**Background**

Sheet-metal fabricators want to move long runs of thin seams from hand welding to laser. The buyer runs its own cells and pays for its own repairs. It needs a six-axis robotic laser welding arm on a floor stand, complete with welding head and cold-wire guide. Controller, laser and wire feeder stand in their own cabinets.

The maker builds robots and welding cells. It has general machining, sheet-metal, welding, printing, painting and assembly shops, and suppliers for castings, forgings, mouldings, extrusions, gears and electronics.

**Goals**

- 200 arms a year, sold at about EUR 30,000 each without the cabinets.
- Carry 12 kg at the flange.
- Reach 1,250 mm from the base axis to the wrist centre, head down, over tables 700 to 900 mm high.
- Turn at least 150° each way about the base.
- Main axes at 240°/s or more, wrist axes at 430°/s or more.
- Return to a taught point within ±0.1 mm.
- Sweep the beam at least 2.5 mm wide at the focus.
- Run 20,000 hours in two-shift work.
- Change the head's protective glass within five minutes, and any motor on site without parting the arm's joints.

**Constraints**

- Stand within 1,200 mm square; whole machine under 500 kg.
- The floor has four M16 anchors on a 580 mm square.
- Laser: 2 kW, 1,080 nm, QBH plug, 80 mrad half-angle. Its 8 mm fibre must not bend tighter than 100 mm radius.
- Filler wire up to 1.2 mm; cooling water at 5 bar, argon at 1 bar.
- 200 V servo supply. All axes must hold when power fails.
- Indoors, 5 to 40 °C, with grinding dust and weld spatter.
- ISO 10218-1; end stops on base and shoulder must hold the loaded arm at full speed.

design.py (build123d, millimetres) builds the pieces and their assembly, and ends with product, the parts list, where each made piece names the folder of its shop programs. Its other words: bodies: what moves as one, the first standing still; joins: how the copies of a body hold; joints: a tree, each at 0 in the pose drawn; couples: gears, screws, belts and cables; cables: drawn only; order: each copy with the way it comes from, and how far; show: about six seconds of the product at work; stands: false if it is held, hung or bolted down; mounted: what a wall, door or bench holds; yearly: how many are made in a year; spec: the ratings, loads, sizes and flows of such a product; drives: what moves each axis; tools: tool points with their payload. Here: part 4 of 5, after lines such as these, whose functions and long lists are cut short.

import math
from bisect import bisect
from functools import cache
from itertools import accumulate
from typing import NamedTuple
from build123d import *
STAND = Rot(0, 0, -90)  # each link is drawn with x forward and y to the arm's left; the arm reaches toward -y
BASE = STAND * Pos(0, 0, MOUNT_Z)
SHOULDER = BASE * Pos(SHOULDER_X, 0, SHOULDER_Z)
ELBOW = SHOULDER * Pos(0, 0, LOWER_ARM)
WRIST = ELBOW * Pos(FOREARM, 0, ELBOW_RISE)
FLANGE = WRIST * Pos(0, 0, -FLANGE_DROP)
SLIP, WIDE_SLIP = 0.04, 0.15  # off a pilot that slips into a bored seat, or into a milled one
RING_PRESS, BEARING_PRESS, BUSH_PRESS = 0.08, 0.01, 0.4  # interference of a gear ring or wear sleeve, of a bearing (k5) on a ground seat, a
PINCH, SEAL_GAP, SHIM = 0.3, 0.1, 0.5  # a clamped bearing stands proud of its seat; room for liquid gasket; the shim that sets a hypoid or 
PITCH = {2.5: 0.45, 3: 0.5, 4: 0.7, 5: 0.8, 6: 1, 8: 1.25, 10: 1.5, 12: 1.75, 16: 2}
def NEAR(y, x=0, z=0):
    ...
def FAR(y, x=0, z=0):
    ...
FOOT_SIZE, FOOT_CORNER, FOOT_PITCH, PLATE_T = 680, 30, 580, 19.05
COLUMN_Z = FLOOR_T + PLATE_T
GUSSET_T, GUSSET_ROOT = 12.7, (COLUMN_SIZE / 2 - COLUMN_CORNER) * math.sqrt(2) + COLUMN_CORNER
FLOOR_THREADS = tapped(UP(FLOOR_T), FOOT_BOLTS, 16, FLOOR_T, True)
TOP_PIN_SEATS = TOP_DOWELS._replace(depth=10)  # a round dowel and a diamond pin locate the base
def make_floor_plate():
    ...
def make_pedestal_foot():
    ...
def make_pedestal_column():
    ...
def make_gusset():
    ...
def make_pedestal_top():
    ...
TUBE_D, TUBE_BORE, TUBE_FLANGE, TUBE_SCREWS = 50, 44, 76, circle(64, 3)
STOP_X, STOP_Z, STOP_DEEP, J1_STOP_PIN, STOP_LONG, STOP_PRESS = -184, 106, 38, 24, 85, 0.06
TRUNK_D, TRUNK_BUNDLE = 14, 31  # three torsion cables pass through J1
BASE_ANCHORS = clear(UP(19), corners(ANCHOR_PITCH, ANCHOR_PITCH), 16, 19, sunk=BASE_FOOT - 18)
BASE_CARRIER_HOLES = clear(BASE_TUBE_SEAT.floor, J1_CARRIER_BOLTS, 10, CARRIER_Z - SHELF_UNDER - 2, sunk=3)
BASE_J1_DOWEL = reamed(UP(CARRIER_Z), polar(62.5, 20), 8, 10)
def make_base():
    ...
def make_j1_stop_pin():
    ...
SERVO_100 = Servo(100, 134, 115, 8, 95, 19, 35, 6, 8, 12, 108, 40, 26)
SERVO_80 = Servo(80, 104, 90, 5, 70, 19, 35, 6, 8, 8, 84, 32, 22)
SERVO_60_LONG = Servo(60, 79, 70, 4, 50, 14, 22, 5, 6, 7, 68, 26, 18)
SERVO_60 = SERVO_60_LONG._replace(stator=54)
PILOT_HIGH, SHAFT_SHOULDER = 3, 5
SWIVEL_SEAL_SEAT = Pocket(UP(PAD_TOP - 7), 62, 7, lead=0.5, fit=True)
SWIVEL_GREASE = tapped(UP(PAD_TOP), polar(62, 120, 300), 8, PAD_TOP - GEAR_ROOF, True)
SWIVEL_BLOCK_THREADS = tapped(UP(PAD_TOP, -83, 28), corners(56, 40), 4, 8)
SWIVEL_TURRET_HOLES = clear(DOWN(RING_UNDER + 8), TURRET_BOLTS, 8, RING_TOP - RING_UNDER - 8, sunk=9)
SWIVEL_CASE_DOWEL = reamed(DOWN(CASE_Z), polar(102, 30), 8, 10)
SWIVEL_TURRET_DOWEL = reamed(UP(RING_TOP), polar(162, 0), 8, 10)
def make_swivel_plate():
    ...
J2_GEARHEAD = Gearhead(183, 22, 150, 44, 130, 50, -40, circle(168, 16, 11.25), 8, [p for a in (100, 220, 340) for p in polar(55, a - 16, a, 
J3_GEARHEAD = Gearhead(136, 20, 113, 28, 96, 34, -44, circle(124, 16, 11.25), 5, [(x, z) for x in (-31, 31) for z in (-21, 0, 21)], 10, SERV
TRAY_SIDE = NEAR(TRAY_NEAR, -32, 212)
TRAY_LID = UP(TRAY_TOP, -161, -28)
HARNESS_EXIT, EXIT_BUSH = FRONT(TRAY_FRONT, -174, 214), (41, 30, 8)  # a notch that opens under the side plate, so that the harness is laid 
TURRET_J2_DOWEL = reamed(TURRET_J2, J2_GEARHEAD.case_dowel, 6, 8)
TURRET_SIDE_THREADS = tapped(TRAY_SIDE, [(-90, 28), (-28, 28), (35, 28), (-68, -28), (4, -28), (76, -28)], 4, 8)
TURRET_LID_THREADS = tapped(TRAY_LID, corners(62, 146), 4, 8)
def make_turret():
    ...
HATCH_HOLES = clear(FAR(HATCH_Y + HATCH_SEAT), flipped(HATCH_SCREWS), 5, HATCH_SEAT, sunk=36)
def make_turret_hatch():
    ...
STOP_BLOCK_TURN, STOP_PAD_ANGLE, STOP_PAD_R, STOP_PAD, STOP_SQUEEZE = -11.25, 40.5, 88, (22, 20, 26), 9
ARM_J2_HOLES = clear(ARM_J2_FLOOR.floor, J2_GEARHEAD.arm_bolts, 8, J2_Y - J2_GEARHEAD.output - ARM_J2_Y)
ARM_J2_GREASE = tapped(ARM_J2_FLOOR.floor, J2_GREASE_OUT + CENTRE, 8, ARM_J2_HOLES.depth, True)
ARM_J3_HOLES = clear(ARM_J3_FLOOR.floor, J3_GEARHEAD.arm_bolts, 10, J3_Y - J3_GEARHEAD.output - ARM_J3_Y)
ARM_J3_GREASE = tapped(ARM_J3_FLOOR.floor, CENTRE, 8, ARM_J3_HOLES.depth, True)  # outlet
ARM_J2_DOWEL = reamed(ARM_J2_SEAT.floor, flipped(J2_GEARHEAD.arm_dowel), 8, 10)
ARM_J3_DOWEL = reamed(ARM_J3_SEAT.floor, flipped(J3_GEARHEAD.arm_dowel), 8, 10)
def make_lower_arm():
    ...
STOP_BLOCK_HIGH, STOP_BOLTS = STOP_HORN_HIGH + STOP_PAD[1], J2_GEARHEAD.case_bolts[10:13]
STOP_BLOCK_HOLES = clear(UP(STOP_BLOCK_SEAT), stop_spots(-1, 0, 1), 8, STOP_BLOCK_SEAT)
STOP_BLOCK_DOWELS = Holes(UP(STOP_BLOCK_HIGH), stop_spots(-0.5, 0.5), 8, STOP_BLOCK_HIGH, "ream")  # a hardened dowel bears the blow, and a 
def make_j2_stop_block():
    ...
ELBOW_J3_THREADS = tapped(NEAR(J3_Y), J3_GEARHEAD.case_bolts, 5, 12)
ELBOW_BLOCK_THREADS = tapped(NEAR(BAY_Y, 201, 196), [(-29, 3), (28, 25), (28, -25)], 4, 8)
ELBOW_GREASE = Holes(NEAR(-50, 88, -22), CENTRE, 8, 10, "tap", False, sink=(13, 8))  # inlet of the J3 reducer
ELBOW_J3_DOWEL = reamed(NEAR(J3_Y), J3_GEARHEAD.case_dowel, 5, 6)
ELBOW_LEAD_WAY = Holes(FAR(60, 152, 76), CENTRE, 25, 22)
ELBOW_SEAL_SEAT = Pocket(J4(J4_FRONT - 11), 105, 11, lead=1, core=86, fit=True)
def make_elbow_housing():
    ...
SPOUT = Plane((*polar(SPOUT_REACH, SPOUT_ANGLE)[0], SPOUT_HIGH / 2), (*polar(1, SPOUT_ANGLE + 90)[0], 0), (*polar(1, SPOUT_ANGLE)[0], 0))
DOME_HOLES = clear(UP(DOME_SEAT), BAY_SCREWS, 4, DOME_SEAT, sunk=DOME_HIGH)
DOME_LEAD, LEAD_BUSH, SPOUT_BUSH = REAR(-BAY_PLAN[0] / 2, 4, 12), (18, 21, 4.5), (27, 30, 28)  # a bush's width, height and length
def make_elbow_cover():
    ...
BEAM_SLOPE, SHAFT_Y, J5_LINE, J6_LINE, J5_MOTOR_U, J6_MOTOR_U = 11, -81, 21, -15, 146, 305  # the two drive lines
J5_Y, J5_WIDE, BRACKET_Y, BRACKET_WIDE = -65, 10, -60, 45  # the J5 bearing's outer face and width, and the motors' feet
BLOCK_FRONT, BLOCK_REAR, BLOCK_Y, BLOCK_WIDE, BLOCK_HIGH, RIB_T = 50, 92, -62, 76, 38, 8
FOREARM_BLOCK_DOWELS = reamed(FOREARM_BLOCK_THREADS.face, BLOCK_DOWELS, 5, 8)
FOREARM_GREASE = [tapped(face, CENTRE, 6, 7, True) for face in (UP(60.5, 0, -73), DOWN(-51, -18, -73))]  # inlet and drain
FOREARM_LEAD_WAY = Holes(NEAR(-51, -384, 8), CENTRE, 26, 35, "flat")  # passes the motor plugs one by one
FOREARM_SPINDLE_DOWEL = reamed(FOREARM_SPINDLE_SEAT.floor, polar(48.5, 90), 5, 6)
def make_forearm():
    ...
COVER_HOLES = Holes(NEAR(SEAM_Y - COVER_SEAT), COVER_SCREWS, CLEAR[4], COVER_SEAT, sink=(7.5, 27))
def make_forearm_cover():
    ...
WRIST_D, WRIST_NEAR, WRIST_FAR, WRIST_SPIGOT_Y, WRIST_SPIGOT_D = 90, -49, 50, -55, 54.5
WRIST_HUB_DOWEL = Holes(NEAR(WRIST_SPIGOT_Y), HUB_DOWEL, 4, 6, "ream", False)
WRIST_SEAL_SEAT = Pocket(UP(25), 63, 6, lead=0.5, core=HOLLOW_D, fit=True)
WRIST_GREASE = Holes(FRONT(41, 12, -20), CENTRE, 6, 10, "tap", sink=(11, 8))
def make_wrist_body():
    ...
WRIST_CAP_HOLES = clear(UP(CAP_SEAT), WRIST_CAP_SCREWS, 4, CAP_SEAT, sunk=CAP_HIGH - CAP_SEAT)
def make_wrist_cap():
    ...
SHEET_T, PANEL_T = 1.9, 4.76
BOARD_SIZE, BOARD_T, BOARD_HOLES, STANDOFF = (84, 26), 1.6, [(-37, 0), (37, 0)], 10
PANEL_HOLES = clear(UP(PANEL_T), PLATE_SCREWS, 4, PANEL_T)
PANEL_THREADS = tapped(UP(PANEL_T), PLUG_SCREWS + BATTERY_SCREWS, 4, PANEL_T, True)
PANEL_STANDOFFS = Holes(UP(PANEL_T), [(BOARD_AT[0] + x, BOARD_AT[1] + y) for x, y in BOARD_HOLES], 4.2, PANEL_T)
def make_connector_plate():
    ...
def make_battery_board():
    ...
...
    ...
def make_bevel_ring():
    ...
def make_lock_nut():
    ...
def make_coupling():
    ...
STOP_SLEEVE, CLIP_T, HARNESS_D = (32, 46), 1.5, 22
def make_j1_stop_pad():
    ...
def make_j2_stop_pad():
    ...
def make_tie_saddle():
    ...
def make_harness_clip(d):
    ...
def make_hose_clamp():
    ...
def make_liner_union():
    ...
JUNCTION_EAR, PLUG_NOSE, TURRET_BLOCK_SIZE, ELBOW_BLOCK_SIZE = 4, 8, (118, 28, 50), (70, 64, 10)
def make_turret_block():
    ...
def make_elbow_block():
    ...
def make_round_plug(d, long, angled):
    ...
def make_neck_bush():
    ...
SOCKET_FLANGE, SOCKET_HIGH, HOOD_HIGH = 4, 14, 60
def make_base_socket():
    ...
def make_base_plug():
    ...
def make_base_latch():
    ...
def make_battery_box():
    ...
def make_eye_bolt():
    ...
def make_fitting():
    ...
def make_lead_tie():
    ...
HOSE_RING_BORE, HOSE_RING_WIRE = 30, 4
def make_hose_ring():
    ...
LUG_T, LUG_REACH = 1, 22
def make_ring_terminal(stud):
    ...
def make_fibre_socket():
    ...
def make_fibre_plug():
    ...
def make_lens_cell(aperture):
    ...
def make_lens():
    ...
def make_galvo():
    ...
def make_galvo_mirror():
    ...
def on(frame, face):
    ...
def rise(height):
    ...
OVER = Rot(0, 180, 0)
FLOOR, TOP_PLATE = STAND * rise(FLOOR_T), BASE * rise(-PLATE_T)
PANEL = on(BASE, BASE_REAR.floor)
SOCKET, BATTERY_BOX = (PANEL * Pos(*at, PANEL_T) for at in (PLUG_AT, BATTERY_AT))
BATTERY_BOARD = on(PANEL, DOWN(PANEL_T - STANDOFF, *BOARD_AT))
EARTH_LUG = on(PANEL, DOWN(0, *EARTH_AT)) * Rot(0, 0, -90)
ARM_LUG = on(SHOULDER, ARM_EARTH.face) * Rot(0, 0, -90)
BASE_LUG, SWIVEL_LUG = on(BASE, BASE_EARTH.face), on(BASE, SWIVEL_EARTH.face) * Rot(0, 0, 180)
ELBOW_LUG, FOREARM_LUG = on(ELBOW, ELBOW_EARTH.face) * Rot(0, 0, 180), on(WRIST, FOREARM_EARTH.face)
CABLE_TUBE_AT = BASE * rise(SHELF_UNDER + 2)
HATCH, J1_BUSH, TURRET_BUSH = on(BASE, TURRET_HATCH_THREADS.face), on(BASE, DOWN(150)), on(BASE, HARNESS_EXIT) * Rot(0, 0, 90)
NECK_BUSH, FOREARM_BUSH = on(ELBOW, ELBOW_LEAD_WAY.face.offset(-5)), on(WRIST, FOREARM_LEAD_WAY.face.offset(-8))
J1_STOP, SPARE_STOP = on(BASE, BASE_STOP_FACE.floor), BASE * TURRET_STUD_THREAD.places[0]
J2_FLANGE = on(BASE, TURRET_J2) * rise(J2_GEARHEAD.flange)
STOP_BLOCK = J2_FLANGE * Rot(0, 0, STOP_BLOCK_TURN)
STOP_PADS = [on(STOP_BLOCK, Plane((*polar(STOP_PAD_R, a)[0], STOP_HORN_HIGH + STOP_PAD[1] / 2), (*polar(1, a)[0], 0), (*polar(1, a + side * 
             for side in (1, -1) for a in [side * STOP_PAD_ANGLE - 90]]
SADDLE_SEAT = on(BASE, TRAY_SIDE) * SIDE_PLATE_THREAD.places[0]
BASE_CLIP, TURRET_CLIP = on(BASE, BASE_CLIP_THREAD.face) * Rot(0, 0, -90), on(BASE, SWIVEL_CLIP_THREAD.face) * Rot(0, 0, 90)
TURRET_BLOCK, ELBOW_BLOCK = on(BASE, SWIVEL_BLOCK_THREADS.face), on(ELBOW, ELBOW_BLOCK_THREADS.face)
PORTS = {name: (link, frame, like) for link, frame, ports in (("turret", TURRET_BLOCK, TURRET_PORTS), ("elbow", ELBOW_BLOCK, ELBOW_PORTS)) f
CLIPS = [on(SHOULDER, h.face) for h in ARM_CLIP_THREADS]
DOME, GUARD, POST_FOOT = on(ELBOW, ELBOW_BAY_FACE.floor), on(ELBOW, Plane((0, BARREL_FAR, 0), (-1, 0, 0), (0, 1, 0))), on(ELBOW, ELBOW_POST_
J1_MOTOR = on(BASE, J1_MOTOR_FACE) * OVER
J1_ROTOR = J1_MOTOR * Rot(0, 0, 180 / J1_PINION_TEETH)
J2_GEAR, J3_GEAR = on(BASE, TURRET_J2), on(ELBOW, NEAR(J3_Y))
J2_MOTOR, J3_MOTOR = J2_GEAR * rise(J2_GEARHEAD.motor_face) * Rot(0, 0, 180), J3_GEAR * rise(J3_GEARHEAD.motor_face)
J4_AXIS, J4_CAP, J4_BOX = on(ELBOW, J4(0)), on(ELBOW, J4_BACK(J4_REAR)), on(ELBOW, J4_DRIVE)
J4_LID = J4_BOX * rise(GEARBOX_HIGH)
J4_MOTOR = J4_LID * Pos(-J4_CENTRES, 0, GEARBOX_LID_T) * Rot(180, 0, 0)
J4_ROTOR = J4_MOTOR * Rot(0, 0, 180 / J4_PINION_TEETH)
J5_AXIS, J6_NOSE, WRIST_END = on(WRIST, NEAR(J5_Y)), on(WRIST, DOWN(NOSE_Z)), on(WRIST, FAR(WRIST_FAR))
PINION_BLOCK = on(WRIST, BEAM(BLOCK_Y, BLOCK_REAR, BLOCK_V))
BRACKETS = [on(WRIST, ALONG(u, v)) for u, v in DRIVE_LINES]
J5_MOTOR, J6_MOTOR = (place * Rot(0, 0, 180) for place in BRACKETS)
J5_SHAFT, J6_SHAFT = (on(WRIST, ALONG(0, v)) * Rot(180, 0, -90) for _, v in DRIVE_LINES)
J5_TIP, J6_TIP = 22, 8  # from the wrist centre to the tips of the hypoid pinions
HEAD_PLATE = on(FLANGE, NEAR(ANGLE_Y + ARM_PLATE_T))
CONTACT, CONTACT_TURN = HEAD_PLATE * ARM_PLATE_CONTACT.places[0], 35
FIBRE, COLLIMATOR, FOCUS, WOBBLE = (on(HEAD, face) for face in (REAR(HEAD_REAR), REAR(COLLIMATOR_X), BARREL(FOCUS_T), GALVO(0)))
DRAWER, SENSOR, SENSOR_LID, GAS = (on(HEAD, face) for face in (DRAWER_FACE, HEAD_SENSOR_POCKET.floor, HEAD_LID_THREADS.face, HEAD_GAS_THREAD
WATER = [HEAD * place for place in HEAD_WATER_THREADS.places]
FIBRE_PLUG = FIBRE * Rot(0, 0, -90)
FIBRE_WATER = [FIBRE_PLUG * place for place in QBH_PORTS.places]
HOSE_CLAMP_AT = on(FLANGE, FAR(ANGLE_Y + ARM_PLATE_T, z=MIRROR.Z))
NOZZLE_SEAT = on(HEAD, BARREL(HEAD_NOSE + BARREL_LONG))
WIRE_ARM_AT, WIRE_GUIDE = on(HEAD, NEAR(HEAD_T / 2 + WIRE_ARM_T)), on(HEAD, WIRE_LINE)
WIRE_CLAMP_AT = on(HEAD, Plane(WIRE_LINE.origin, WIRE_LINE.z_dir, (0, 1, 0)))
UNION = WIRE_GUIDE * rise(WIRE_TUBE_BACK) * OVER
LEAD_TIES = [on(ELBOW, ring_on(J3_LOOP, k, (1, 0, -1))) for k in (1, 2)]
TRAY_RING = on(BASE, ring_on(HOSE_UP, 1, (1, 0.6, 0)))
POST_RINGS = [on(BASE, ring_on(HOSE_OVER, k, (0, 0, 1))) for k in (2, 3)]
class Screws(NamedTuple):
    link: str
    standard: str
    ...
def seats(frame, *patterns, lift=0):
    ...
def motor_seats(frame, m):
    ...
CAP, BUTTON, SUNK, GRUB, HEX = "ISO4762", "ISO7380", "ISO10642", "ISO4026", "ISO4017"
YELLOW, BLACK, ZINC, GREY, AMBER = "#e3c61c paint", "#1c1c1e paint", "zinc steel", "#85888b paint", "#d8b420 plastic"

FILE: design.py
PINION_END, J4_PINION_END = SHAFT_SHOULDER + J1_PINION_WIDE, SHAFT_SHOULDER + J4_PINION_WIDE
WASHERS = {"foot": (17, 30, 3), "J1": (8.4, 23, 4), "J4": (6.4, 17, 3), "J6": (4.3, 15, 1), "tilt": (6.4, 12, 1.6), "contact": (8.4, 16, 1.6)}
FOOT_SEATS, TILT_SEATS = seats(STAND, FLOOR_THREADS, lift=PLATE_T), seats(HEAD, HEAD_TILT_THREADS, lift=ARM_PLATE_T)
BONDS = {"Base": ("stand", BASE_LUG), "Swivel": ("turret", SWIVEL_LUG), "Arm": ("lower arm", ARM_LUG), "Elbow": ("elbow", ELBOW_LUG), "Forearm": ("forearm", FOREARM_LUG)}
CLOCKS = {  # one diamond pin clocks each piloted joint: link, the piece that it is pressed into, that piece's frame, the hole, and the pin's length
    "J1 carrier dowel": ("stand", "Base", BASE, BASE_J1_DOWEL, 20), "J1 case dowel": ("turret", "Swivel plate", BASE, SWIVEL_CASE_DOWEL, 20), "Turret dowel": ("turret", "Swivel plate", BASE, SWIVEL_TURRET_DOWEL, 20),
    "J2 case dowel": ("turret", "Turret", BASE, TURRET_J2_DOWEL, 16), "J2 arm dowel": ("lower arm", "Lower arm", SHOULDER, ARM_J2_DOWEL, 20), "J3 arm dowel": ("lower arm", "Lower arm", SHOULDER, ARM_J3_DOWEL, 20),
    "J3 case dowel": ("elbow", "Elbow housing", ELBOW, ELBOW_J3_DOWEL, 12), "Spindle dowel": ("forearm", "Forearm", WRIST, FOREARM_SPINDLE_DOWEL, 12), "Hub diamond pin": ("wrist", "Wrist body", WRIST, WRIST_HUB_DOWEL, 12)}
PLUGS = {  # link, thread, places and finish
    "J1 grease plug": ("turret", 8, seats(BASE, SWIVEL_GREASE), ZINC),
    "J3 grease plug": ("elbow", 8, seats(ELBOW, ELBOW_GREASE), YELLOW), "J4 grease plug": ("elbow", 5, seats(J4_CAP, REAR_CAP_GREASE), ZINC),
    "Wrist grease plug": ("wrist", 6, seats(WRIST, WRIST_GREASE), ZINC), "Water plug": ("flange", 5, seats(HEAD, HEAD_WATER_PLUG), "nickel")}
SCREWS = {
    "Foot bolt": Screws("stand", HEX, 16, 40, [p * rise(WASHERS["foot"][2]) for p in FOOT_SEATS]),
    "Anchor screw": Screws("stand", CAP, 16, 35, seats(BASE, BASE_ANCHORS)),
    "J1 carrier screw": Screws("stand", CAP, 10, 30, seats(BASE, BASE_CARRIER_HOLES)),
    "Cable tube screw": Screws("stand", CAP, 4, 10, seats(CABLE_TUBE_AT, CABLE_TUBE_HOLES)),
    "Base clip screw": Screws("stand", CAP, 6, 10, [BASE_CLIP * rise(CLIP_T)]),
    "Panel screw": Screws("stand", CAP, 4, 10, seats(PANEL, PANEL_HOLES)),
    "Socket screw": Screws("stand", CAP, 4, 8, seats(PANEL, PANEL_THREADS, lift=SOCKET_FLANGE), ZINC),
    "Battery board screw": Screws("stand", CAP, 3, 8, [BATTERY_BOARD * Pos(*spot, BOARD_T) for spot in BOARD_HOLES], ZINC),
    "Earth screw": Screws("stand", CAP, 4, 5, [EARTH_LUG * rise(LUG_T)], ZINC),
    **{f"{name} earth screw": Screws(link, CAP, 4, 6, [lug * rise(LUG_T)], ZINC) for name, (link, lug) in BONDS.items()},
    "J1 wheel screw": Screws("J1 centre gear", CAP, 5, 20, seats(BASE * rise(J1_WHEEL_Z), J1_WHEEL_HOLES)),
    "J1 pinion screw": Screws("J1 rotor", BUTTON, 8, 16, [J1_ROTOR * rise(PINION_END + WASHERS["J1"][2])]),
    "J1 case screw": Screws("turret", CAP, 10, 40, seats(BASE, J1_CASE_HOLES)),
    "J1 motor screw": Screws("turret", CAP, 8, 25, motor_seats(J1_MOTOR, SERVO_100)),
    "Hatch screw": Screws("turret", CAP, 5, 16, seats(BASE, HATCH_HOLES)),
    "Turret block screw": Screws("turret", CAP, 4, 10, seats(BASE, SWIVEL_BLOCK_THREADS, lift=JUNCTION_EAR), ZINC),
    "Turret screw": Screws("turret", CAP, 8, 25, seats(BASE, SWIVEL_TURRET_HOLES)),
    "Tray side screw": Screws("turret", BUTTON, 4, 8, seats(BASE, TURRET_SIDE_THREADS, lift=SHEET_T), ZINC),
    "Tray lid screw": Screws("turret", BUTTON, 4, 8, seats(BASE, TURRET_LID_THREADS, lift=SHEET_T), ZINC),
    "J2 case screw": Screws("turret", CAP, 8, 35, [J2_FLANGE * Pos(*spot) for spot in J2_GEARHEAD.case_bolts if spot not in STOP_BOLTS]),
    "J2 stop screw": Screws("turret", CAP, 8, 55, seats(STOP_BLOCK, STOP_BLOCK_HOLES)),
    "Saddle screw": Screws("turret", BUTTON, 3, 6, [SADDLE_SEAT * rise(SADDLE_FLOOR)], ZINC),
    "J2 motor screw": Screws("turret", CAP, 8, 25, motor_seats(J2_MOTOR, SERVO_100)),
    "Turret clip screw": Screws("turret", CAP, 6, 12, [TURRET_CLIP * rise(CLIP_T)]),
    "Spare stop plug": Screws("turret", GRUB, 10, 16, [SPARE_STOP * rise(2)], YELLOW),
    "J2 input screw": Screws("J2 rotor", CAP, 8, 45, [J2_MOTOR * rise(SHAFT_SHOULDER + INPUT_GEAR_LONG)]),
    "J2 arm screw": Screws("lower arm", CAP, 8, 35, seats(SHOULDER, ARM_J2_HOLES), YELLOW),
    "J3 arm screw": Screws("lower arm", CAP, 10, 35, seats(SHOULDER, ARM_J3_HOLES), YELLOW),
    "J2 grease plug": Screws("lower arm", GRUB, 8, 8, seats(SHOULDER, ARM_J2_GREASE), YELLOW),
    "J3 drain plug": Screws("lower arm", GRUB, 8, 8, seats(SHOULDER, ARM_J3_GREASE), YELLOW),
    "Clip screw": Screws("lower arm", CAP, 6, 12, [p * rise(CLIP_T) for p in CLIPS]),
    "J3 input screw": Screws("J3 rotor", CAP, 8, 45, [J3_MOTOR * rise(SHAFT_SHOULDER + INPUT_GEAR_LONG)]),
    "J3 case screw": Screws("elbow", CAP, 5, 30, seats(ELBOW, ELBOW_J3_THREADS, lift=J3_GEARHEAD.flange), YELLOW),
    "J3 motor screw": Screws("elbow", CAP, 5, 16, motor_seats(J3_MOTOR, SERVO_80)),
    "Guard screw": Screws("elbow", BUTTON, 5, 8, seats(GUARD, GUARD_HOLES)),
    "Elbow block screw": Screws("elbow", CAP, 4, 10, seats(ELBOW, ELBOW_BLOCK_THREADS, lift=JUNCTION_EAR), ZINC),
    "Elbow cover screw": Screws("elbow", CAP, 4, 25, seats(DOME, DOME_HOLES)),
    "Rear cap screw": Screws("elbow", CAP, 4, 14, seats(J4_CAP, REAR_CAP_HOLES)),
    "J4 gearbox screw": Screws("elbow", CAP, 5, 50, seats(J4_LID, GEARBOX_LID_HOLES)),
    "J4 motor screw": Screws("elbow", CAP, 4, 16, motor_seats(J4_MOTOR, SERVO_60_LONG)),
    "Post foot screw": Screws("elbow", CAP, 6, 16, seats(POST_FOOT, POST_FOOT_HOLES), ZINC),
    "Post screw": Screws("elbow", SUNK, 8, 20, seats(POST_FOOT, POST_FOOT_SINK, lift=-0.14), ZINC),
    "J4 pinion screw": Screws("J4 rotor", BUTTON, 6, 12, [J4_ROTOR * rise(J4_PINION_END + WASHERS["J4"][2])]),
    "J4 shaft screw": Screws("J4 pinion shaft", SUNK, 5, 12, [J4_BOX * rise(J4_SHAFT_END + END_WASHER_T)]),
    "Spindle screw": Screws("forearm", CAP, 6, 16, seats(J4_AXIS, SPINDLE_HOLES)),
    "J5 ring screw": Screws("forearm", SUNK, 3, 10, seats(J5_AXIS, J5_RING_HOLES, lift=-0.04)),
    "Pinion block screw": Screws("forearm", CAP, 5, 20, seats(PINION_BLOCK, BLOCK_HOLES)),
    "Bracket screw": Screws("forearm", CAP, 4, 12, [p for place in BRACKETS for p in seats(place, BRACKET_HOLES)]),
    "J5 motor screw": Screws("forearm", CAP, 4, 16, motor_seats(J5_MOTOR, SERVO_60_LONG)),
    "J6 motor screw": Screws("forearm", CAP, 4, 16, motor_seats(J6_MOTOR, SERVO_60)),
    "Forearm cover screw": Screws("forearm", CAP, 4, 16, seats(WRIST, COVER_HOLES)),
    "Forearm grease plug": Screws("forearm", GRUB, 6, 6, seats(WRIST, *FOREARM_GREASE), YELLOW),
    "Cross shaft screw": Screws("J6 cross shaft", BUTTON, 4, 10, [J5_AXIS * rise(RING_TO + WASHERS["J6"][2])]),
    "Hub screw": Screws("wrist", CAP, 4, 20, seats(J5_AXIS, HUB_HOLES)),
    "J6 ring screw": Screws("wrist", CAP, 3, 8, seats(J6_NOSE, J6_RING_HOLES)),
    "Wrist cap screw": Screws("wrist", CAP, 4, 35, seats(WRIST_END, WRIST_CAP_HOLES)),
    "Tool screw": Screws("flange", CAP, 5, 20, seats(FLANGE, ANGLE_HOLES)),
    "Hose clamp screw": Screws("flange", CAP, 6, 55, seats(HEAD_PLATE, ARM_PLATE_HOSE_THREADS, lift=HOSE_CLAMP[2]), ZINC),
    "Head plate screw": Screws("flange", CAP, 6, 25, seats(FLANGE, ANGLE_THREADS, lift=ARM_PLATE_T)),
    "Tilt screw": Screws("flange", CAP, 6, 30, [p * rise(WASHERS["tilt"][2]) for p in TILT_SEATS]),
    "Contact screw": Screws("flange", CAP, 8, 16, [CONTACT * rise(LUG_T + WASHERS["contact"][2])], "brass"),
    "Lens set screw": Screws("flange", GRUB, 4, 6, seats(HEAD, HEAD_CELL_THREADS, lift=6 + (CELL_D - SLIP - HEAD_T) / 2)),
    "Galvo set screw": Screws("flange", GRUB, 4, 8, seats(HEAD, HEAD_GALVO_THREAD, lift=8 + (GALVO_D - SLIP - HEAD_T) / 2)),
    "Drawer screw": Screws("flange", CAP, 3, 10, seats(DRAWER, DRAWER_HOLES)),
    "Sensor screw": Screws("flange", CAP, 2.5, 6, seats(HEAD, HEAD_SENSOR_THREADS, lift=BOARD_T), ZINC),
    "Sensor lid screw": Screws("flange", BUTTON, 3, 6, seats(SENSOR_LID, SENSOR_LID_HOLES)),
    "Wire arm screw": Screws("flange", CAP, 4, 14, seats(HEAD, HEAD_ARM_THREADS, lift=WIRE_ARM_T)),
    "Wire clamp screw": Screws("flange", CAP, 4, 14, seats(WIRE_CLAMP_AT, WIRE_CLAMP_THREADS[0], lift=WIRE_ARM_T)),
    "Wire set screw": Screws("flange", GRUB, 4, 6, seats(WIRE_CLAMP_AT, WIRE_CLAMP_THREADS[1], lift=6 + WIRE_CLAMP_END + WIRE_TUBE_D / 2)),
}
# At rated torque and motor speed the hypoid pinions' 40 degree pairs last 4,500 h (J5) and 6,000 h (J4); at peak torque they keep a static safety of 2, and the J5 bearing one of 1.6.
# The cross shaft's pair stands back to back, so that its pressure centres lie under the two meshes; at J6's peak it keeps a static safety of 1.5.
BEARINGS = {"6816": (80, 100, 10), "6815": (75, 95, 10), "7301 B": (12, 37, 12), "7201 B": (12, 32, 10), "7001 A": (12, 28, 8), "RB 4510": (45, 70, J5_WIDE), "CRBS 608": (60, 76, ROLLER_WIDE)}
SEALS = {"J1": (50, 62, 7), "J4 front": (85, 105, 10), "J4 rear": (65, 80, 8), "wrist": (55, 63, 5), "J6": (63, 71, 5), "pinion": (12, 26, 7)}
J4_PINION_BEARINGS = [J4_BOX * rise(z) for z in (-GEARBOX_SPIGOT, GEARBOX_FLOOR - BEARINGS["7301 B"][2])]
J4_SPACER = (12.05, 18, GEARBOX_FLOOR + GEARBOX_SPIGOT - 2 * BEARINGS["7301 B"][2])  # between the inner rings, chosen to preload the pair
PINION_SHIM, PINION_SEAL_U = (12.05, 18, SHIM), BLOCK_FRONT + 12
J5_PINION_BEARINGS, J6_PINION_BEARINGS = ([shaft * rise(u) for u in (BLOCK_FRONT, BLOCK_REAR - BEARINGS["7201 B"][2])] for shaft in (J5_SHAFT, J6_SHAFT))
BEVEL_BEARING, CROSS_BEARING = J5_AXIS * rise(BEVEL_BACK + SHIM), J5_AXIS * rise(HUB_SEAT)
CROSS_SPACER = (12.05, 17, HUB_SEAT - CROSS_SEAT)  # between the inner rings, chosen to preload the pair
J4_RING_SHIM, J5_RING_SHIM, BEVEL_SHIM = (75.2, 81, SHIM), (RING_SEAT_D + 0.2, 61, SHIM), (BEVEL_SEAT_D + 0.2, 66, SHIM)


def screws(name):
    s = SCREWS[name]
    return [place * make_screw(s.standard, s.d, s.length) for place in s.places]


def plugs(name):
    _, d, places, _ = PLUGS[name]
    return [place * make_blanking_plug(d) for place in places]


def round_plugs(name):
    _, frame, ports = PORTS[name]
    return [on(frame, port.face) * make_round_plug(port.d, port.long, port.angled) for port in ports]


def clock_place(name):
    _, _, frame, h, _ = CLOCKS[name]
    return frame * h.places[0] * rise(-h.depth)


def dowel(name):
    """Its lands face round the joint's axis: it clocks, and leaves the centring to the pilot."""
    *_, h, long = CLOCKS[name]
    x, y = h.spots[0]
    return clock_place(name) * Rot(0, 0, math.degrees(math.atan2(y, x))) * make_locating_pin(h.d, h.depth, long)


def first_of_pair(frame, h, long):
    return seats(frame, h, lift=-h.depth)[0] * make_ring(0, h.d, long)


def second_of_pair(frame, h, long, play=SLIP):
    """A diamond pin, whose lands face across the line to the round dowel."""
    (x0, y0), (x1, y1) = h.spots
    return seats(frame, h, lift=-h.depth)[1] * Rot(0, 0, math.degrees(math.atan2(y1 - y0, x1 - x0))) * make_locating_pin(h.d, h.depth, long, play=play)


def inner(size):
    return make_bearing(*BEARINGS[size], False)


def outer(size):
    return make_bearing(*BEARINGS[size], True)


if __name__ == "__main__":
    gusset, bracket = make_gusset(), make_motor_bracket()
    assembly = Compound(children=[
        STAND * make_floor_plate(),  # Floor plate-1
        FLOOR * make_pedestal_foot(),  # Pedestal foot-1
        STAND * rise(COLUMN_Z) * make_pedestal_column(),  # Pedestal column-1
        *[on(Rot(0, 0, a), NEAR(GUSSET_T / 2, GUSSET_ROOT, COLUMN_Z)) * gusset for a in (45, 135, 225, 315)],  # Gusset
        TOP_PLATE * make_pedestal_top(),  # Pedestal top-1
        *[place * make_ring(*WASHERS["foot"]) for place in FOOT_SEATS],  # Foot washer
        first_of_pair(TOP_PLATE, TOP_PIN_SEATS, 20),  # Base dowel-1
        second_of_pair(TOP_PLATE, TOP_PIN_SEATS, 20, WIDE_SLIP),  # Base diamond pin-1
        BASE * make_base(),  # Base-1
        CABLE_TUBE_AT * make_cable_tube(),  # Cable tube-1
        J1_BUSH * make_bush(36, TUBE_BORE, 30),  # J1 bush-1
        BASE_CLIP * make_harness_clip(TRUNK_BUNDLE),  # Base clip-1
        BASE_LUG * make_ring_terminal(4),  # Base earth terminal-1
        J1_STOP * rise(-STOP_DEEP) * make_j1_stop_pin(),  # J1 stop pin-1
        J1_STOP * make_j1_stop_pad(),  # J1 stop pad-1
        PANEL * make_connector_plate(),  # Connector plate-1
        SOCKET * make_base_socket(),  # Base socket-1
        SOCKET * make_base_plug(),  # Base plug-1
        SOCKET * make_base_latch(),  # Base latch-1
        BATTERY_BOX * make_battery_box(),  # Battery box-1
        *[place * OVER * make_ring(3, 4.2, STANDOFF) for place in seats(PANEL, PANEL_STANDOFFS)],  # Standoff
        BATTERY_BOARD * make_battery_board(),  # Battery board-1
        EARTH_LUG * make_ring_terminal(4),  # Earth terminal-1

        BASE * make_j1_reducer_carrier(),  # J1 reducer carrier-1
        BASE * make_j1_reducer_case(),  # J1 reducer case-1
        BASE * make_j1_centre_gear(),  # J1 centre gear-1
        BASE * rise(J1_WHEEL_Z) * make_j1_wheel(),  # J1 wheel-1
        BASE * make_swivel_plate(),  # Swivel plate-1
        on(BASE, SWIVEL_SEAL_SEAT.floor) * make_seal(*SEALS["J1"]),  # J1 seal-1
        J1_MOTOR * make_motor_stator(SERVO_100),  # J1 stator-1
        J1_ROTOR * make_motor_rotor(SERVO_100),  # J1 rotor-1
        J1_MOTOR * make_motor_brake(SERVO_100),  # J1 brake-1
        J1_MOTOR * make_motor_encoder(SERVO_100),  # J1 encoder-1
        J1_ROTOR * rise(SHAFT_SHOULDER) * make_j1_pinion(),  # J1 pinion-1
        J1_ROTOR * rise(PINION_END) * make_ring(*WASHERS["J1"]),  # J1 pinion washer-1
        TURRET_BLOCK * make_turret_block(),  # Turret connector block-1
        *round_plugs("Trunk plug"),  # Trunk plug
        *round_plugs("Harness plug"),  # Harness plug
        *round_plugs("Power lead plug"),  # Power lead plug
        *round_plugs("Encoder lead plug"),  # Encoder lead plug
        SWIVEL_LUG * make_ring_terminal(4),  # Swivel earth terminal-1
        TURRET_CLIP * make_harness_clip(TRUNK_BUNDLE),  # Turret clip-1
        BASE * make_turret(),  # Turret-1
        BASE * make_turret_hatch(),  # Turret hatch-1
        TURRET_BUSH * make_block_bush(HARNESS_D, EXIT_BUSH[1], -EXIT_BUSH[1] / 2, EXIT_BUSH[0] - EXIT_BUSH[1] / 2, EXIT_BUSH[2], (-EXIT_BUSH[1] / 2, 12)),  # Turret bush-1
        on(BASE, TRAY_SIDE) * make_tray_side_plate(),  # Tray side plate-1
        SADDLE_SEAT * make_tie_saddle(),  # Tie saddle-1
        TRAY_RING * make_hose_ring(),  # Tray hose ring-1
        on(BASE, TRAY_LID) * make_tray_lid(),  # Tray lid-1

        J2_GEAR * make_gearhead_case(J2_GEARHEAD),  # J2 reducer case-1
        J2_GEAR * make_gearhead_carrier(J2_GEARHEAD),  # J2 reducer carrier-1

        J2_MOTOR * rise(SHAFT_SHOULDER) * make_input_gear(SERVO_100),  # J2 input gear-1
        J2_MOTOR * make_motor_stator(SERVO_100),  # J2 stator-1
        J2_MOTOR * make_motor_rotor(SERVO_100),  # J2 rotor-1
        J2_MOTOR * make_motor_brake(SERVO_100),  # J2 brake-1
        J2_MOTOR * make_motor_encoder(SERVO_100),  # J2 encoder-1
        STOP_BLOCK * make_j2_stop_block(),  # J2 stop block-1
        *[place * make_j2_stop_pad() for place in STOP_PADS],  # J2 stop pad
        STOP_BLOCK * Pos(*STOP_BLOCK_DOWELS.spots[0], 10) * Rot(0, 180, 0) * make_locating_pin(8, 10, 20, diamond=False),  # J2 stop dowel-1
        STOP_BLOCK * Pos(*STOP_BLOCK_DOWELS.spots[1], 10) * Rot(0, 180, 0) * make_locating_pin(8, 10, 20),  # J2 stop diamond pin-1
        SHOULDER * make_lower_arm(),  # Lower arm-1
        *[place * make_harness_clip(HARNESS_D) for place in CLIPS],  # Harness clip
        ARM_LUG * make_ring_terminal(4),  # Arm earth terminal-1

        J3_GEAR * make_gearhead_case(J3_GEARHEAD),  # J3 reducer case-1
        J3_GEAR * make_gearhead_carrier(J3_GEARHEAD),  # J3 reducer carrier-1
        J3_MOTOR * rise(SHAFT_SHOULDER) * make_input_gear(SERVO_80),  # J3 input gear-1
        J3_MOTOR * make_motor_stator(SERVO_80),  # J3 stator-1
        J3_MOTOR * make_motor_rotor(SERVO_80),  # J3 rotor-1
        J3_MOTOR * make_motor_brake(SERVO_80),  # J3 brake-1
        J3_MOTOR * make_motor_encoder(SERVO_80),  # J3 encoder-1
        ELBOW * make_elbow_housing(),  # Elbow housing-1
        GUARD * make_motor_guard(),  # Motor guard-1
        ELBOW_BLOCK * make_elbow_block(),  # Elbow connector block-1
        *round_plugs("Elbow harness plug"),  # Elbow harness plug
        *round_plugs("Wrist lead plug"),  # Wrist lead plug
        *round_plugs("Neck lead plug"),  # Neck lead plug
        DOME * make_elbow_cover(),  # Elbow cover-1
        on(DOME, DOME_LEAD) * make_block_bush(12, LEAD_BUSH[0], -DOME_LEAD.origin.Z, LEAD_BUSH[1] - DOME_LEAD.origin.Z, LEAD_BUSH[2], (-DOME_LEAD.origin.Z, 7)),  # Grommet-1
        on(DOME, SPOUT) * make_block_bush(HARNESS_D, SPOUT_BUSH[0], -SPOUT.origin.Z, SPOUT_BUSH[1] - SPOUT.origin.Z, SPOUT_BUSH[2]),  # Spout bush-1
        NECK_BUSH * make_neck_bush(),  # Neck bush-1
        *[place * make_lead_tie() for place in LEAD_TIES],  # Lead tie
        ELBOW_LUG * make_ring_terminal(4),  # Elbow earth terminal-1
        POST_FOOT * make_post_foot(),  # Post foot-1
        POST_FOOT * rise(POST_FOOT_T) * make_post(),  # Post-1
        POST_FOOT * rise(POST_FOOT_T + POST_HIGH) * Rot(0, 0, 45) * make_eye_bolt(),  # Eye bolt-1
        *[place * make_hose_ring() for place in POST_RINGS],  # Post hose ring

        J4_AXIS * make_j4_spindle(),  # J4 spindle-1
        J4_AXIS * make_j4_liner(),  # J4 liner-1
        J4_AXIS * make_j4_spacer_sleeve(),  # J4 spacer sleeve-1
        J4_AXIS * rise(FRONT_BEARING_X) * inner("6816"),  # J4 front inner ring-1
        J4_AXIS * rise(FRONT_BEARING_X) * outer("6816"),  # J4 front outer ring-1
        J4_AXIS * rise(REAR_BEARING_X) * inner("6815"),  # J4 rear inner ring-1
        J4_AXIS * rise(REAR_BEARING_X) * outer("6815"),  # J4 rear outer ring-1
        J4_AXIS * rise(REAR_BEARING_X + THIN_BEARING_WIDE) * make_ring(75.1, 81, SPACER_T),  # J4 preload spacer-1
        on(ELBOW, ELBOW_SEAL_SEAT.floor) * make_seal(*SEALS["J4 front"]),  # J4 front seal-1
        on(J4_AXIS, SPINDLE_KEYSEAT.floor) * make_key(8, 5, 18),  # J4 ring key-1
        J4_AXIS * rise(REAR_BEARING_X - SHIM) * make_ring(*J4_RING_SHIM),  # J4 ring shim-1
        J4_AXIS * make_j4_hypoid_ring(),  # J4 hypoid ring-1
        J4_AXIS * rise(NUT_X) * make_lock_nut(),  # J4 lock nut-1
        J4_CAP * make_rear_cap(),  # Rear cap-1
        on(J4_CAP, REAR_CAP_HOLES.face) * make_seal(*SEALS["J4 rear"]),  # J4 rear seal-1
        J4_BOX * make_j4_gearbox(),  # J4 gearbox-1
        J4_LID * make_j4_gearbox_lid(),  # J4 gearbox lid-1
        first_of_pair(J4_BOX, GEARBOX_DOWEL_HOLES, 10),  # Gearbox dowel-1
        second_of_pair(J4_BOX, GEARBOX_DOWEL_HOLES, 10),  # Gearbox diamond pin-1
        J4_BOX * make_j4_hypoid_pinion(),  # J4 hypoid pinion-1
        J4_BOX * rise(-GEARBOX_SPIGOT - SHIM) * make_ring(*PINION_SHIM),  # J4 pinion shim-1
        J4_PINION_BEARINGS[1] * rise(-J4_SPACER[2]) * make_ring(*J4_SPACER),  # J4 pinion spacer-1
        *[place * inner("7301 B") for place in J4_PINION_BEARINGS],  # J4 pinion inner ring
        *[place * outer("7301 B") for place in J4_PINION_BEARINGS],  # J4 pinion outer ring
        on(J4_BOX, J4_KEY) * make_key(4, 4, 12),  # J4 wheel key-1
        J4_BOX * rise(GEARBOX_FLOOR) * make_j4_wheel(),  # J4 wheel-1
        J4_BOX * rise(J4_SHAFT_END) * make_end_washer(),  # J4 shaft washer-1
        J4_MOTOR * make_motor_stator(SERVO_60_LONG),  # J4 stator-1
        J4_ROTOR * make_motor_rotor(SERVO_60_LONG),  # J4 rotor-1
        J4_MOTOR * make_motor_brake(SERVO_60_LONG),  # J4 brake-1
        J4_MOTOR * make_motor_encoder(SERVO_60_LONG),  # J4 encoder-1
        J4_ROTOR * rise(SHAFT_SHOULDER) * make_j4_pinion(),  # J4 pinion-1
        J4_ROTOR * rise(J4_PINION_END) * make_ring(*WASHERS["J4"]),  # J4 pinion washer-1

        WRIST * make_forearm(),  # Forearm-1
        WRIST * make_forearm_cover(),  # Forearm cover-1
        FOREARM_BUSH * make_bush(12, FOREARM_LEAD_WAY.d, 12),  # Forearm bush-1
        FOREARM_LUG * make_ring_terminal(4),  # Forearm earth terminal-1
        first_of_pair(WRIST, FOREARM_BLOCK_DOWELS, 16),  # Block dowel-1
        second_of_pair(WRIST, FOREARM_BLOCK_DOWELS, 16),  # Block diamond pin-1
        PINION_BLOCK * make_pinion_block(),  # Pinion block-1
        *[place * bracket for place in BRACKETS],  # Motor bracket
        J5_MOTOR * make_motor_stator(SERVO_60_LONG),  # J5 stator-1
        J5_MOTOR * make_motor_rotor(SERVO_60_LONG),  # J5 rotor-1
        J5_MOTOR * make_motor_brake(SERVO_60_LONG),  # J5 brake-1
        J5_MOTOR * make_motor_encoder(SERVO_60_LONG),  # J5 encoder-1
        J5_MOTOR * make_coupling(),  # J5 coupling-1
        J5_SHAFT * rise(BLOCK_REAR) * make_pinion_nut(),  # J5 pinion nut-1
        J5_SHAFT * make_wrist_pinion(J5_TIP, J5_MOTOR_U - COUPLING_GAP),  # J5 hypoid pinion-1
        J5_SHAFT * rise(BLOCK_FRONT - SHIM) * make_ring(*PINION_SHIM),  # J5 pinion shim-1
        J5_SHAFT * rise(PINION_SEAL_U) * make_seal(*SEALS["pinion"]),  # J5 pinion seal-1
        *[place * inner("7201 B") for place in J5_PINION_BEARINGS],  # J5 pinion inner ring
        *[place * outer("7201 B") for place in J5_PINION_BEARINGS],  # J5 pinion outer ring
        J6_MOTOR * make_motor_stator(SERVO_60),  # J6 stator-1
        J6_MOTOR * make_motor_rotor(SERVO_60),  # J6 rotor-1
        J6_MOTOR * make_motor_brake(SERVO_60),  # J6 brake-1
        J6_MOTOR * make_motor_encoder(SERVO_60),  # J6 encoder-1
        J6_MOTOR * make_coupling(),  # J6 coupling-1
        J6_SHAFT * rise(SHAFT_U) * make_j6_drive_shaft(),  # J6 drive shaft-1
        J6_SHAFT * rise(CLAMP_U) * make_clamp_coupling(),  # J6 clamp coupling-1
        J6_SHAFT * rise(BLOCK_REAR) * make_pinion_nut(),  # J6 pinion nut-1
        J6_SHAFT * make_wrist_pinion(J6_TIP, SHAFT_U - 1),  # J6 hypoid pinion-1
        J6_SHAFT * rise(BLOCK_FRONT - SHIM) * make_ring(*PINION_SHIM),  # J6 pinion shim-1
        J6_SHAFT * rise(PINION_SEAL_U) * make_seal(*SEALS["pinion"]),  # J6 pinion seal-1
        *[place * inner("7201 B") for place in J6_PINION_BEARINGS],  # J6 pinion inner ring
        *[place * outer("7201 B") for place in J6_PINION_BEARINGS],  # J6 pinion outer ring

        J5_AXIS * rise(-J5_WIDE) * inner("RB 4510"),  # J5 inner ring-1
        J5_AXIS * rise(-J5_WIDE) * outer("RB 4510"),  # J5 outer ring-1
        J5_AXIS * make_j5_clamp_ring(),  # J5 clamp ring-1
        on(WRIST, FAR(WRIST_SPIGOT_Y)) * make_seal(*SEALS["wrist"]),  # J5 seal-1
        J5_AXIS * make_j5_hub(),  # J5 hub-1
        dowel("Hub diamond pin"),  # Hub diamond pin-1
        J5_AXIS * rise(HUB_FLOOR) * make_ring(*J5_RING_SHIM),  # J5 ring shim-1
        J5_AXIS * make_j5_hypoid_ring(),  # J5 hypoid ring-1
        WRIST * make_wrist_body(),  # Wrist body-1
        on(WRIST, FAR(WRIST_SPIGOT_Y)) * make_ring(WRIST_SPIGOT_D - RING_PRESS, SEALS["wrist"][0], 5.5),  # Seal sleeve-1
        WRIST_END * make_wrist_cap(),  # Wrist cap-1
        BEVEL_BEARING * inner("7201 B"),  # Bevel pinion inner ring-1
        BEVEL_BEARING * outer("7201 B"),  # Bevel pinion outer ring-1
        CROSS_BEARING * inner("7001 A"),  # Cross shaft inner ring-1
        CROSS_BEARING * outer("7001 A"),  # Cross shaft outer ring-1
        J5_AXIS * make_bevel_pinion(),  # J6 bevel pinion-1
        J5_AXIS * rise(BEVEL_BACK) * make_ring(*PINION_SHIM),  # Bevel pinion shim-1
        J5_AXIS * rise(CROSS_SEAT) * make_ring(*CROSS_SPACER),  # Cross shaft spacer-1
        CROSS_BEARING * rise(BEARINGS["7001 A"][2]) * make_ring(*PINION_SHIM),  # J6 ring shim-1
        J5_AXIS * make_j6_hypoid_ring(),  # J6 hypoid ring-1
        J5_AXIS * rise(RING_TO) * make_ring(*WASHERS["J6"]),  # Cross shaft washer-1
        FLANGE * make_tool_flange(),  # Tool flange-1
        FLANGE * make_bevel_ring(),  # J6 bevel ring-1
        FLANGE * rise(FLANGE_NUT_Z) * make_flange_nut(),  # Flange nut-1
        FLANGE * rise(BEVEL_Z - SHIM) * make_ring(*BEVEL_SHIM),  # Bevel ring shim-1
        on(FLANGE, FLANGE_KEYSEAT.floor) * make_key(*BEVEL_KEY),  # Bevel ring key-1
        FLANGE * rise(J6_BEARING_Z) * inner("CRBS 608"),  # J6 inner ring-1
        FLANGE * rise(J6_BEARING_Z) * outer("CRBS 608"),  # J6 outer ring-1
        J6_NOSE * make_j6_clamp_ring(),  # J6 clamp ring-1
        J6_NOSE * make_seal(*SEALS["J6"]),  # J6 lower seal-1
        on(WRIST, WRIST_SEAL_SEAT.floor) * make_seal(*SEALS["wrist"]),  # J6 upper seal-1

        first_of_pair(FLANGE, FLANGE_DOWEL_HOLES, 10),  # Tool dowel-1
        second_of_pair(FLANGE, FLANGE_DOWEL_HOLES, 10),  # Tool diamond pin-1
        FLANGE * make_head_angle(),  # Head angle-1
        HEAD_PLATE * make_head_plate(),  # Head plate-1
        HOSE_CLAMP_AT * make_hose_clamp(),  # Hose clamp-1
        *[place * make_ring(*WASHERS["tilt"]) for place in TILT_SEATS],  # Tilt washer
        CONTACT * Rot(0, 0, CONTACT_TURN) * make_ring_terminal(8),  # Contact terminal-1
        CONTACT * rise(LUG_T) * make_ring(*WASHERS["contact"]),  # Contact washer-1
        HEAD * make_head_body(),  # Head body-1
        FIBRE * make_fibre_socket(),  # Fibre socket-1
        FIBRE_PLUG * make_fibre_plug(),  # Fibre plug-1
        *[place * make_fitting() for place in FIBRE_WATER],  # Fibre water fitting
        COLLIMATOR * make_lens_cell(BEAM_STOP),  # Collimator cell-1
        COLLIMATOR * make_lens(),  # Collimator lens-1
        WOBBLE * make_galvo(),  # Galvo-1
        WOBBLE * make_galvo_mirror(),  # Galvo mirror-1
        FOCUS * make_lens_cell(WINDOW_D),  # Focus cell-1
        FOCUS * make_lens(),  # Focus lens-1
        DRAWER * make_glass_drawer(),  # Glass drawer-1
        on(DRAWER, DRAWER_GLASS_SEAT.floor) * make_ring(0, GLASS_D, GLASS_T),  # Cover glass-1
        on(DRAWER, DRAWER_GLASS_SEAT.floor) * rise(GLASS_T) * make_ring(15, DRAWER_GLASS_SEAT.size + 0.06, PRESS_RING_HIGH),  # Press ring-1
        SENSOR * make_sensor_board(),  # Sensor board-1
        SENSOR_LID * make_sensor_lid(),  # Sensor lid-1
        on(SENSOR_LID, SENSOR_LEAD_WAY.face) * make_bush(3, SENSOR_LEAD_WAY.d, SHEET_T, 9),  # Sensor bush-1
        *[place * make_fitting() for place in WATER],  # Water fitting
        GAS * make_fitting(),  # Gas fitting-1
        on(HEAD, BARREL(HEAD_NOSE)) * make_barrel(),  # Barrel-1
        NOZZLE_SEAT * make_nozzle(),  # Nozzle-1
        WIRE_ARM_AT * make_wire_arm(),  # Wire arm-1
        WIRE_CLAMP_AT * make_wire_clamp(),  # Wire clamp-1
        WIRE_GUIDE * make_wire_tube(),  # Wire tube-1
        WIRE_GUIDE * rise(WIRE_TUBE_FRONT) * make_wire_tip(),  # Wire tip-1
        UNION * make_liner_union(),  # Liner union-1

        dowel("J1 carrier dowel"),  # J1 carrier dowel-1
        dowel("J1 case dowel"),  # J1 case dowel-1
        dowel("Turret dowel"),  # Turret dowel-1
        dowel("J2 case dowel"),  # J2 case dowel-1
        dowel("J2 arm dowel"),  # J2 arm dowel-1
        dowel("J3 arm dowel"),  # J3 arm dowel-1
        dowel("J3 case dowel"),  # J3 case dowel-1
        dowel("Spindle dowel"),  # Spindle dowel-1

        *screws("Foot bolt"),  # Foot bolt
        *screws("Anchor screw"),  # Anchor screw
        *screws("J1 carrier screw"),  # J1 carrier screw
        *screws("Cable tube screw"),  # Cable tube screw
        *screws("Base clip screw"),  # Base clip screw
        *screws("Panel screw"),  # Panel screw
        *screws("Socket screw"),  # Socket screw
        *screws("Battery board screw"),  # Battery board screw
        *screws("Earth screw"),  # Earth screw
        *screws("J1 wheel screw"),  # J1 wheel screw
        *screws("J1 pinion screw"),  # J1 pinion screw
        *screws("J1 case screw"),  # J1 case screw
        *screws("J1 motor screw"),  # J1 motor screw
        *screws("Base earth screw"),  # Base earth screw
        *screws("Swivel earth screw"),  # Swivel earth screw
        *screws("Arm earth screw"),  # Arm earth screw
        *screws("Elbow earth screw"),  # Elbow earth screw
        *screws("Forearm earth screw"),  # Forearm earth screw
        *screws("Hatch screw"),  # Hatch screw
        *screws("Turret block screw"),  # Turret block screw
        *screws("Turret screw"),  # Turret screw
        *screws("Tray side screw"),  # Tray side screw
        *screws("Tray lid screw"),  # Tray lid screw
        *screws("J2 case screw"),  # J2 case screw
        *screws("J2 stop screw"),  # J2 stop screw
        *screws("Saddle screw"),  # Saddle screw
        *screws("J2 motor screw"),  # J2 motor screw
        *screws("Turret clip screw"),  # Turret clip screw
        *screws("Spare stop plug"),  # Spare stop plug
        *screws("J2 input screw"),  # J2 input screw
        *screws("J2 arm screw"),  # J2 arm screw
        *screws("J3 arm screw"),  # J3 arm screw
        *screws("J2 grease plug"),  # J2 grease plug
        *screws("J3 drain plug"),  # J3 drain plug
        *screws("Clip screw"),  # Clip screw
        *screws("J3 input screw"),  # J3 input screw
        *screws("J3 case screw"),  # J3 case screw
        *screws("J3 motor screw"),  # J3 motor screw
        *screws("Guard screw"),  # Guard screw
        *screws("Elbow block screw"),  # Elbow block screw
        *screws("Elbow cover screw"),  # Elbow cover screw
        *screws("Rear cap screw"),  # Rear cap screw
        *screws("J4 gearbox screw"),  # J4 gearbox screw
        *screws("J4 motor screw"),  # J4 motor screw
        *screws("Post foot screw"),  # Post foot screw
        *screws("Post screw"),  # Post screw
        *screws("J4 pinion screw"),  # J4 pinion screw
        *screws("Spindle screw"),  # Spindle screw
        *screws("J4 shaft screw"),  # J4 shaft screw
        *screws("J5 ring screw"),  # J5 ring screw
        *screws("Pinion block screw"),  # Pinion block screw
        *screws("Bracket screw"),  # Bracket screw
        *screws("J5 motor screw"),  # J5 motor screw
        *screws("J6 motor screw"),  # J6 motor screw
        *screws("Forearm cover screw"),  # Forearm cover screw
        *screws("Forearm grease plug"),  # Forearm grease plug
        *screws("Hose clamp screw"),  # Hose clamp screw
        *screws("Cross shaft screw"),  # Cross shaft screw
        *screws("Hub screw"),  # Hub screw
        *screws("J6 ring screw"),  # J6 ring screw
        *screws("Wrist cap screw"),  # Wrist cap screw
        *screws("Tool screw"),  # Tool screw
        *screws("Head plate screw"),  # Head plate screw
        *screws("Tilt screw"),  # Tilt screw
        *screws("Contact screw"),  # Contact screw
        *screws("Lens set screw"),  # Lens set screw
        *screws("Galvo set screw"),  # Galvo set screw
        *screws("Drawer screw"),  # Drawer screw
        *screws("Sensor screw"),  # Sensor screw
        *screws("Sensor lid screw"),  # Sensor lid screw
        *screws("Wire arm screw"),  # Wire arm screw
        *screws("Wire clamp screw"),  # Wire clamp screw
        *screws("Wire set screw"),  # Wire set screw
        *plugs("J1 grease plug"),  # J1 grease plug
        *plugs("J3 grease plug"),  # J3 grease plug
        *plugs("J4 grease plug"),  # J4 grease plug
        *plugs("Wrist grease plug"),  # Wrist grease plug
        *plugs("Water plug"),  # Water plug
    ])


# ================================================================ the product
def at(frame, x=0, y=0, z=0):
    return [round(c, 3) for c in (frame * Pos(x, y, z)).position]


def way(frame, sense=1):
    return [round(sense * c, 5) + 0 for c in Plane(frame).z_dir]


def female(*patterns):
    return [{"male": False, "d": h.d, "pitch": PITCH[h.d], "from": at(p), "to": at(p, z=-h.depth)} for h in patterns for p in h.places]


def thread(male, d, pitch, start, end):
    return [{"male": male, "d": d, "pitch": pitch, "from": [0, 0, start], "to": [0, 0, end]}]


def made(link, name, material, finish, count=1, **more):
    return link, name, count, {"folder": name.lower().replace(" ", "_"), "material": material, "finish": finish, **more}


def standard(link, name, size, count=1, **more):
    return link, name, count, {"bought": size, **more}


def bought(link, name, what, grams, finish="steel", material="steel", count=1, **more):
    return standard(link, name, what, count, grams=grams, finish=finish, material=material, **more)


def diamond_pin(link, name, d, long):
    return bought(link, name, f"diamond dowel pin {d} x {long}, hardened and ground, with an r6 press shank", round(0.0051 * d * d * long, 1))


def servo(axis, link, m, watts, grams):
    what = f"AC servo motor 200 V {watts} W, 3000/5000 rpm, frame {m.frame}, keyed shaft with oil seal, with 24 V brake and absolute encoder"
    return [bought(link, f"{axis} stator", what, round(0.55 * grams), BLACK), bought(f"{axis} rotor", f"{axis} rotor", what, round(0.22 * grams), threads=female(shaft_thread(m))),
            bought(link, f"{axis} brake", what, round(0.19 * grams), BLACK), bought(link, f"{axis} encoder", what, round(0.04 * grams), "black plastic", "PBT")]


def gearhead(axis, g, case_link, carrier_link, what, grams):
    return [bought(case_link, f"{axis} reducer case", what, round(0.52 * grams), YELLOW, threads=female(gearhead_motor_threads(g))),
            bought(carrier_link, f"{axis} reducer carrier", what, round(0.46 * grams), "blackened steel", threads=female(gearhead_arm_threads(g))),
            bought(f"{axis} rotor", f"{axis} input gear", what, 210)]


def bearing(name, size, inner_link, outer_link, count=1, grams=None):
    what = "{} {}, {} x {} x {}".format({"CR": "crossed roller bearing", "RB": "crossed roller bearing", "72": "angular contact ball bearing, 40 degrees, greased,", "73": "angular contact ball bearing, 40 degrees,", "70": "angular contact ball bearing, 30 degrees,", "68": "thin-section ball bearing"}.get(size[:2]), size, *BEARINGS[size])
    return [bought(link, f"{name} {ring} ring", what, round(share * grams), count=count) if grams else standard(link, f"{name} {ring} ring", f"BEARING {size}", count)
            for ring, link, share in (("inner", inner_link, 0.4), ("outer", outer_link, 0.6))]


def shim(link, name, size, grams):
    return bought(link, name, "ground shim ring {:.0f} x {} x {}, in steps of 0.02".format(*size), grams)


def seal(link, name, size, grams):
    return bought(link, name, "radial lip seal NBR {} x {} x {}".format(*SEALS[size]), grams, "black rubber", "rubber NBR")


def bush(link, name, bore, hole_d, grams):
    return bought(link, name, f"split cable bush {bore} x {hole_d}", grams, "black rubber", "rubber NBR")


def block_bush(link, name, bore, size, grams):
    return bought(link, name, "split cable grommet block {} x {} x {}, bore {}".format(*size, bore), grams, "black rubber", "rubber NBR")


S235, C45, GEAR_STEEL, IRON, CAST_ALU, ALU, STAINLESS = "mild steel S235", "steel C45", "alloy steel 42CrMo4", "ductile iron", "aluminium A356", "aluminium 6061-T6", "stainless steel 304"
J1_RATIO, J2_RATIO, J3_RATIO, J4_RATIO, J5_RATIO, J6_RATIO, BEVEL_RATIO = 32.54, 121, 108, 32, 55, 18, 2
J1_REDUCER = f"hollow cycloidal reducer, size 50C, {J1_RATIO}:1, 490 N m, sealed, with main bearings and centre gear"
J4_SET, J5_SET, J6_SET = (f"hypoid reducer set {ratio}:1, ring and pinion, lapped" for ratio in (J4_RATIO, J5_RATIO, J6_RATIO))
BEVEL_SET = f"spiral bevel reducer set {BEVEL_RATIO}:1, ring and pinion, lapped"
CONNECTOR = "heavy-duty connector, size 24B, 500 V, six modules (2 x 4 contacts of 40 A, 8 of 16 A, 2 x 12 of 10 A, 25 for signals), keyed, with latch"
JUNCTIONS = {"turret": "connector block 250 V 30 A, with eight keyed round push-pull plugs", "elbow": "connector block 250 V 16 A, with three keyed round push-pull plugs, angled"}
HOSE_RING = f"welded ring {HOSE_RING_BORE} x {HOSE_RING_WIRE}, polished"
QBH, GALVO_UNIT = "QBH fibre connector 2 kW, water cooled, socket and bayonet plug", "galvanometer servo motor 15 V 10 W with 13 mm mirror and position sensor"
COLLIMATOR_UNIT, FOCUS_UNIT = "collimating lens f 50, 1080 nm, in an 18 mm cell", "focusing lens f 160, 1080 nm, in an 18 mm cell"
TERMINAL = "crimp ring terminal M4 with a toothed eye, 2.5 mm2"
FITTING, TRUNK_CLIP = "push-in fitting M5 for 6 mm tube", f"P-clip {TRUNK_BUNDLE} mm, rubber lined"

PARTS = [
    made("stand", "Floor plate", S235, "#77716f paint"),
    made("stand", "Pedestal foot", S235, BLACK),
    made("stand", "Pedestal column", S235, BLACK),
    made("stand", "Gusset", S235, BLACK, 4),
    made("stand", "Pedestal top", S235, BLACK),
    standard("stand", "Foot washer", "ISO7089 M16", 4),
    standard("stand", "Base dowel", "ISO2338 8x20"),
    bought("stand", "Base diamond pin", f"diamond dowel pin 8 x 20, head {8 - WIDE_SLIP}, hardened and ground, with an r6 press shank", 6.5),
    made("stand", "Base", IRON, YELLOW),
    made("stand", "Cable tube", C45, "steel"),
    bought("stand", "J1 bush", f"split guide bush 36 x {TUBE_BORE}, in which the cables turn freely", 18, "black rubber", "rubber NBR"),
    bought("stand", "Base clip", TRUNK_CLIP, 18, ZINC),
    made("stand", "J1 stop pin", "structural steel S355", "blackened steel"),
    bought("stand", "J1 stop pad", "polyurethane rubber sleeve 90 Shore A, {} x {} x {}".format(J1_STOP_PIN, *STOP_SLEEVE), 20, AMBER, "polyurethane rubber"),
    made("stand", "Connector plate", S235, BLACK),
    bought("stand", "Base socket", CONNECTOR, 290, GREY, "aluminium"),
    bought("stand", "Base plug", CONNECTOR, 440, GREY, "aluminium"),
    bought("stand", "Base latch", CONNECTOR, 16, "black plastic", "PA6"),
    bought("stand", "Battery box", "panel battery holder with four AA cells, 6 V, screw cap", 140, "black plastic", "ABS"),
    standard("stand", "Standoff", f"STANDOFF M3x{STANDOFF}", 2),
    made("stand", "Battery board", "FR4", "green plastic"),
    bought("stand", "Earth terminal", TERMINAL, 2, "brass", "brass"),
    *(bought(link, f"{name} earth terminal", TERMINAL, 2, "brass", "brass") for name, (link, _) in BONDS.items()),

    bought("stand", "J1 reducer carrier", J1_REDUCER, 7400, threads=female(J1_CARRIER_THREADS)),
    bought("turret", "J1 reducer case", J1_REDUCER, 6300, "blackened steel"),
    bought("J1 centre gear", "J1 centre gear", J1_REDUCER, 900, threads=female(J1_SLEEVE_THREADS)),
    made("J1 centre gear", "J1 wheel", GEAR_STEEL, "steel"),
    made("turret", "Swivel plate", IRON, YELLOW),
    seal("turret", "J1 seal", "J1", 15),
    *servo("J1", "turret", SERVO_100, 2000, 6200),
    made("J1 rotor", "J1 pinion", GEAR_STEEL, "steel"),
    bought("J1 rotor", "J1 pinion washer", "thick washer DIN 6340, size 8", 11),
    bought("turret", "Turret connector block", JUNCTIONS["turret"], 220, "black plastic", "PBT"),
    made("turret", "Turret", CAST_ALU, YELLOW),
    made("turret", "Turret hatch", CAST_ALU, YELLOW),
    block_bush("turret", "Turret bush", HARNESS_D, EXIT_BUSH, 8),
    bought("turret", "Turret clip", TRUNK_CLIP, 18, ZINC),
    made("turret", "Tray side plate", S235, BLACK),
    bought("turret", "Tie saddle", "cable tie saddle {} x {} x {}, for an M3 screw".format(*SADDLE), 2.5, AMBER, "PA6"),
    bought("turret", "Tray hose ring", HOSE_RING, 11, "stainless steel", "stainless steel"),
    made("turret", "Tray lid", S235, BLACK),

    *gearhead("J2", J2_GEARHEAD, "turret", "lower arm", f"cycloidal reducer, size 60, {J2_RATIO}:1, 600 N m, sealed, with main bearings and input gear", 10500),
    *servo("J2", "turret", SERVO_100, 2000, 6200),
    made("turret", "J2 stop block", C45, "blackened steel"),
    bought("turret", "J2 stop pad", "polyurethane rubber buffer 95 Shore A, {} x {} x {}".format(*STOP_PAD), 13, AMBER, "polyurethane rubber", 2),
    bought("turret", "J2 stop dowel", "round dowel pin 8 x 20, hardened and ground, with an r6 press shank", 7.8),
    diamond_pin("turret", "J2 stop diamond pin", 8, 20),
    made("lower arm", "Lower arm", CAST_ALU, YELLOW),
    bought("lower arm", "Harness clip", f"P-clip {HARNESS_D} mm, rubber lined", 14, ZINC, count=2),

    *gearhead("J3", J3_GEARHEAD, "elbow", "lower arm", f"cycloidal reducer, size 25, {J3_RATIO}:1, 245 N m, sealed, with main bearings and input gear", 5200),
    *servo("J3", "elbow", SERVO_80, 1000, 3500),
    made("elbow", "Elbow housing", CAST_ALU, YELLOW),
    made("elbow", "Motor guard", S235, YELLOW),
    bought("elbow", "Elbow connector block", JUNCTIONS["elbow"], 60, "black plastic", "PBT"),
    *(bought(link, name, JUNCTIONS[link], round(ports[0].d ** 2 / 20), "black plastic", "PBT", len(ports)) for name, (link, _, ports) in PORTS.items()),
    made("elbow", "Elbow cover", CAST_ALU, YELLOW),
    block_bush("elbow", "Grommet", 12, LEAD_BUSH, 2),
    block_bush("elbow", "Spout bush", HARNESS_D, SPOUT_BUSH, 14),
    bush("elbow", "Neck bush", "8 + 6 + 6 + 6", ELBOW_LEAD_WAY.d, 3),
    bought("elbow", "Lead tie", "cable tie 3.6 x 100, cut off", 0.4, "black plastic", "PA6", len(LEAD_TIES)),
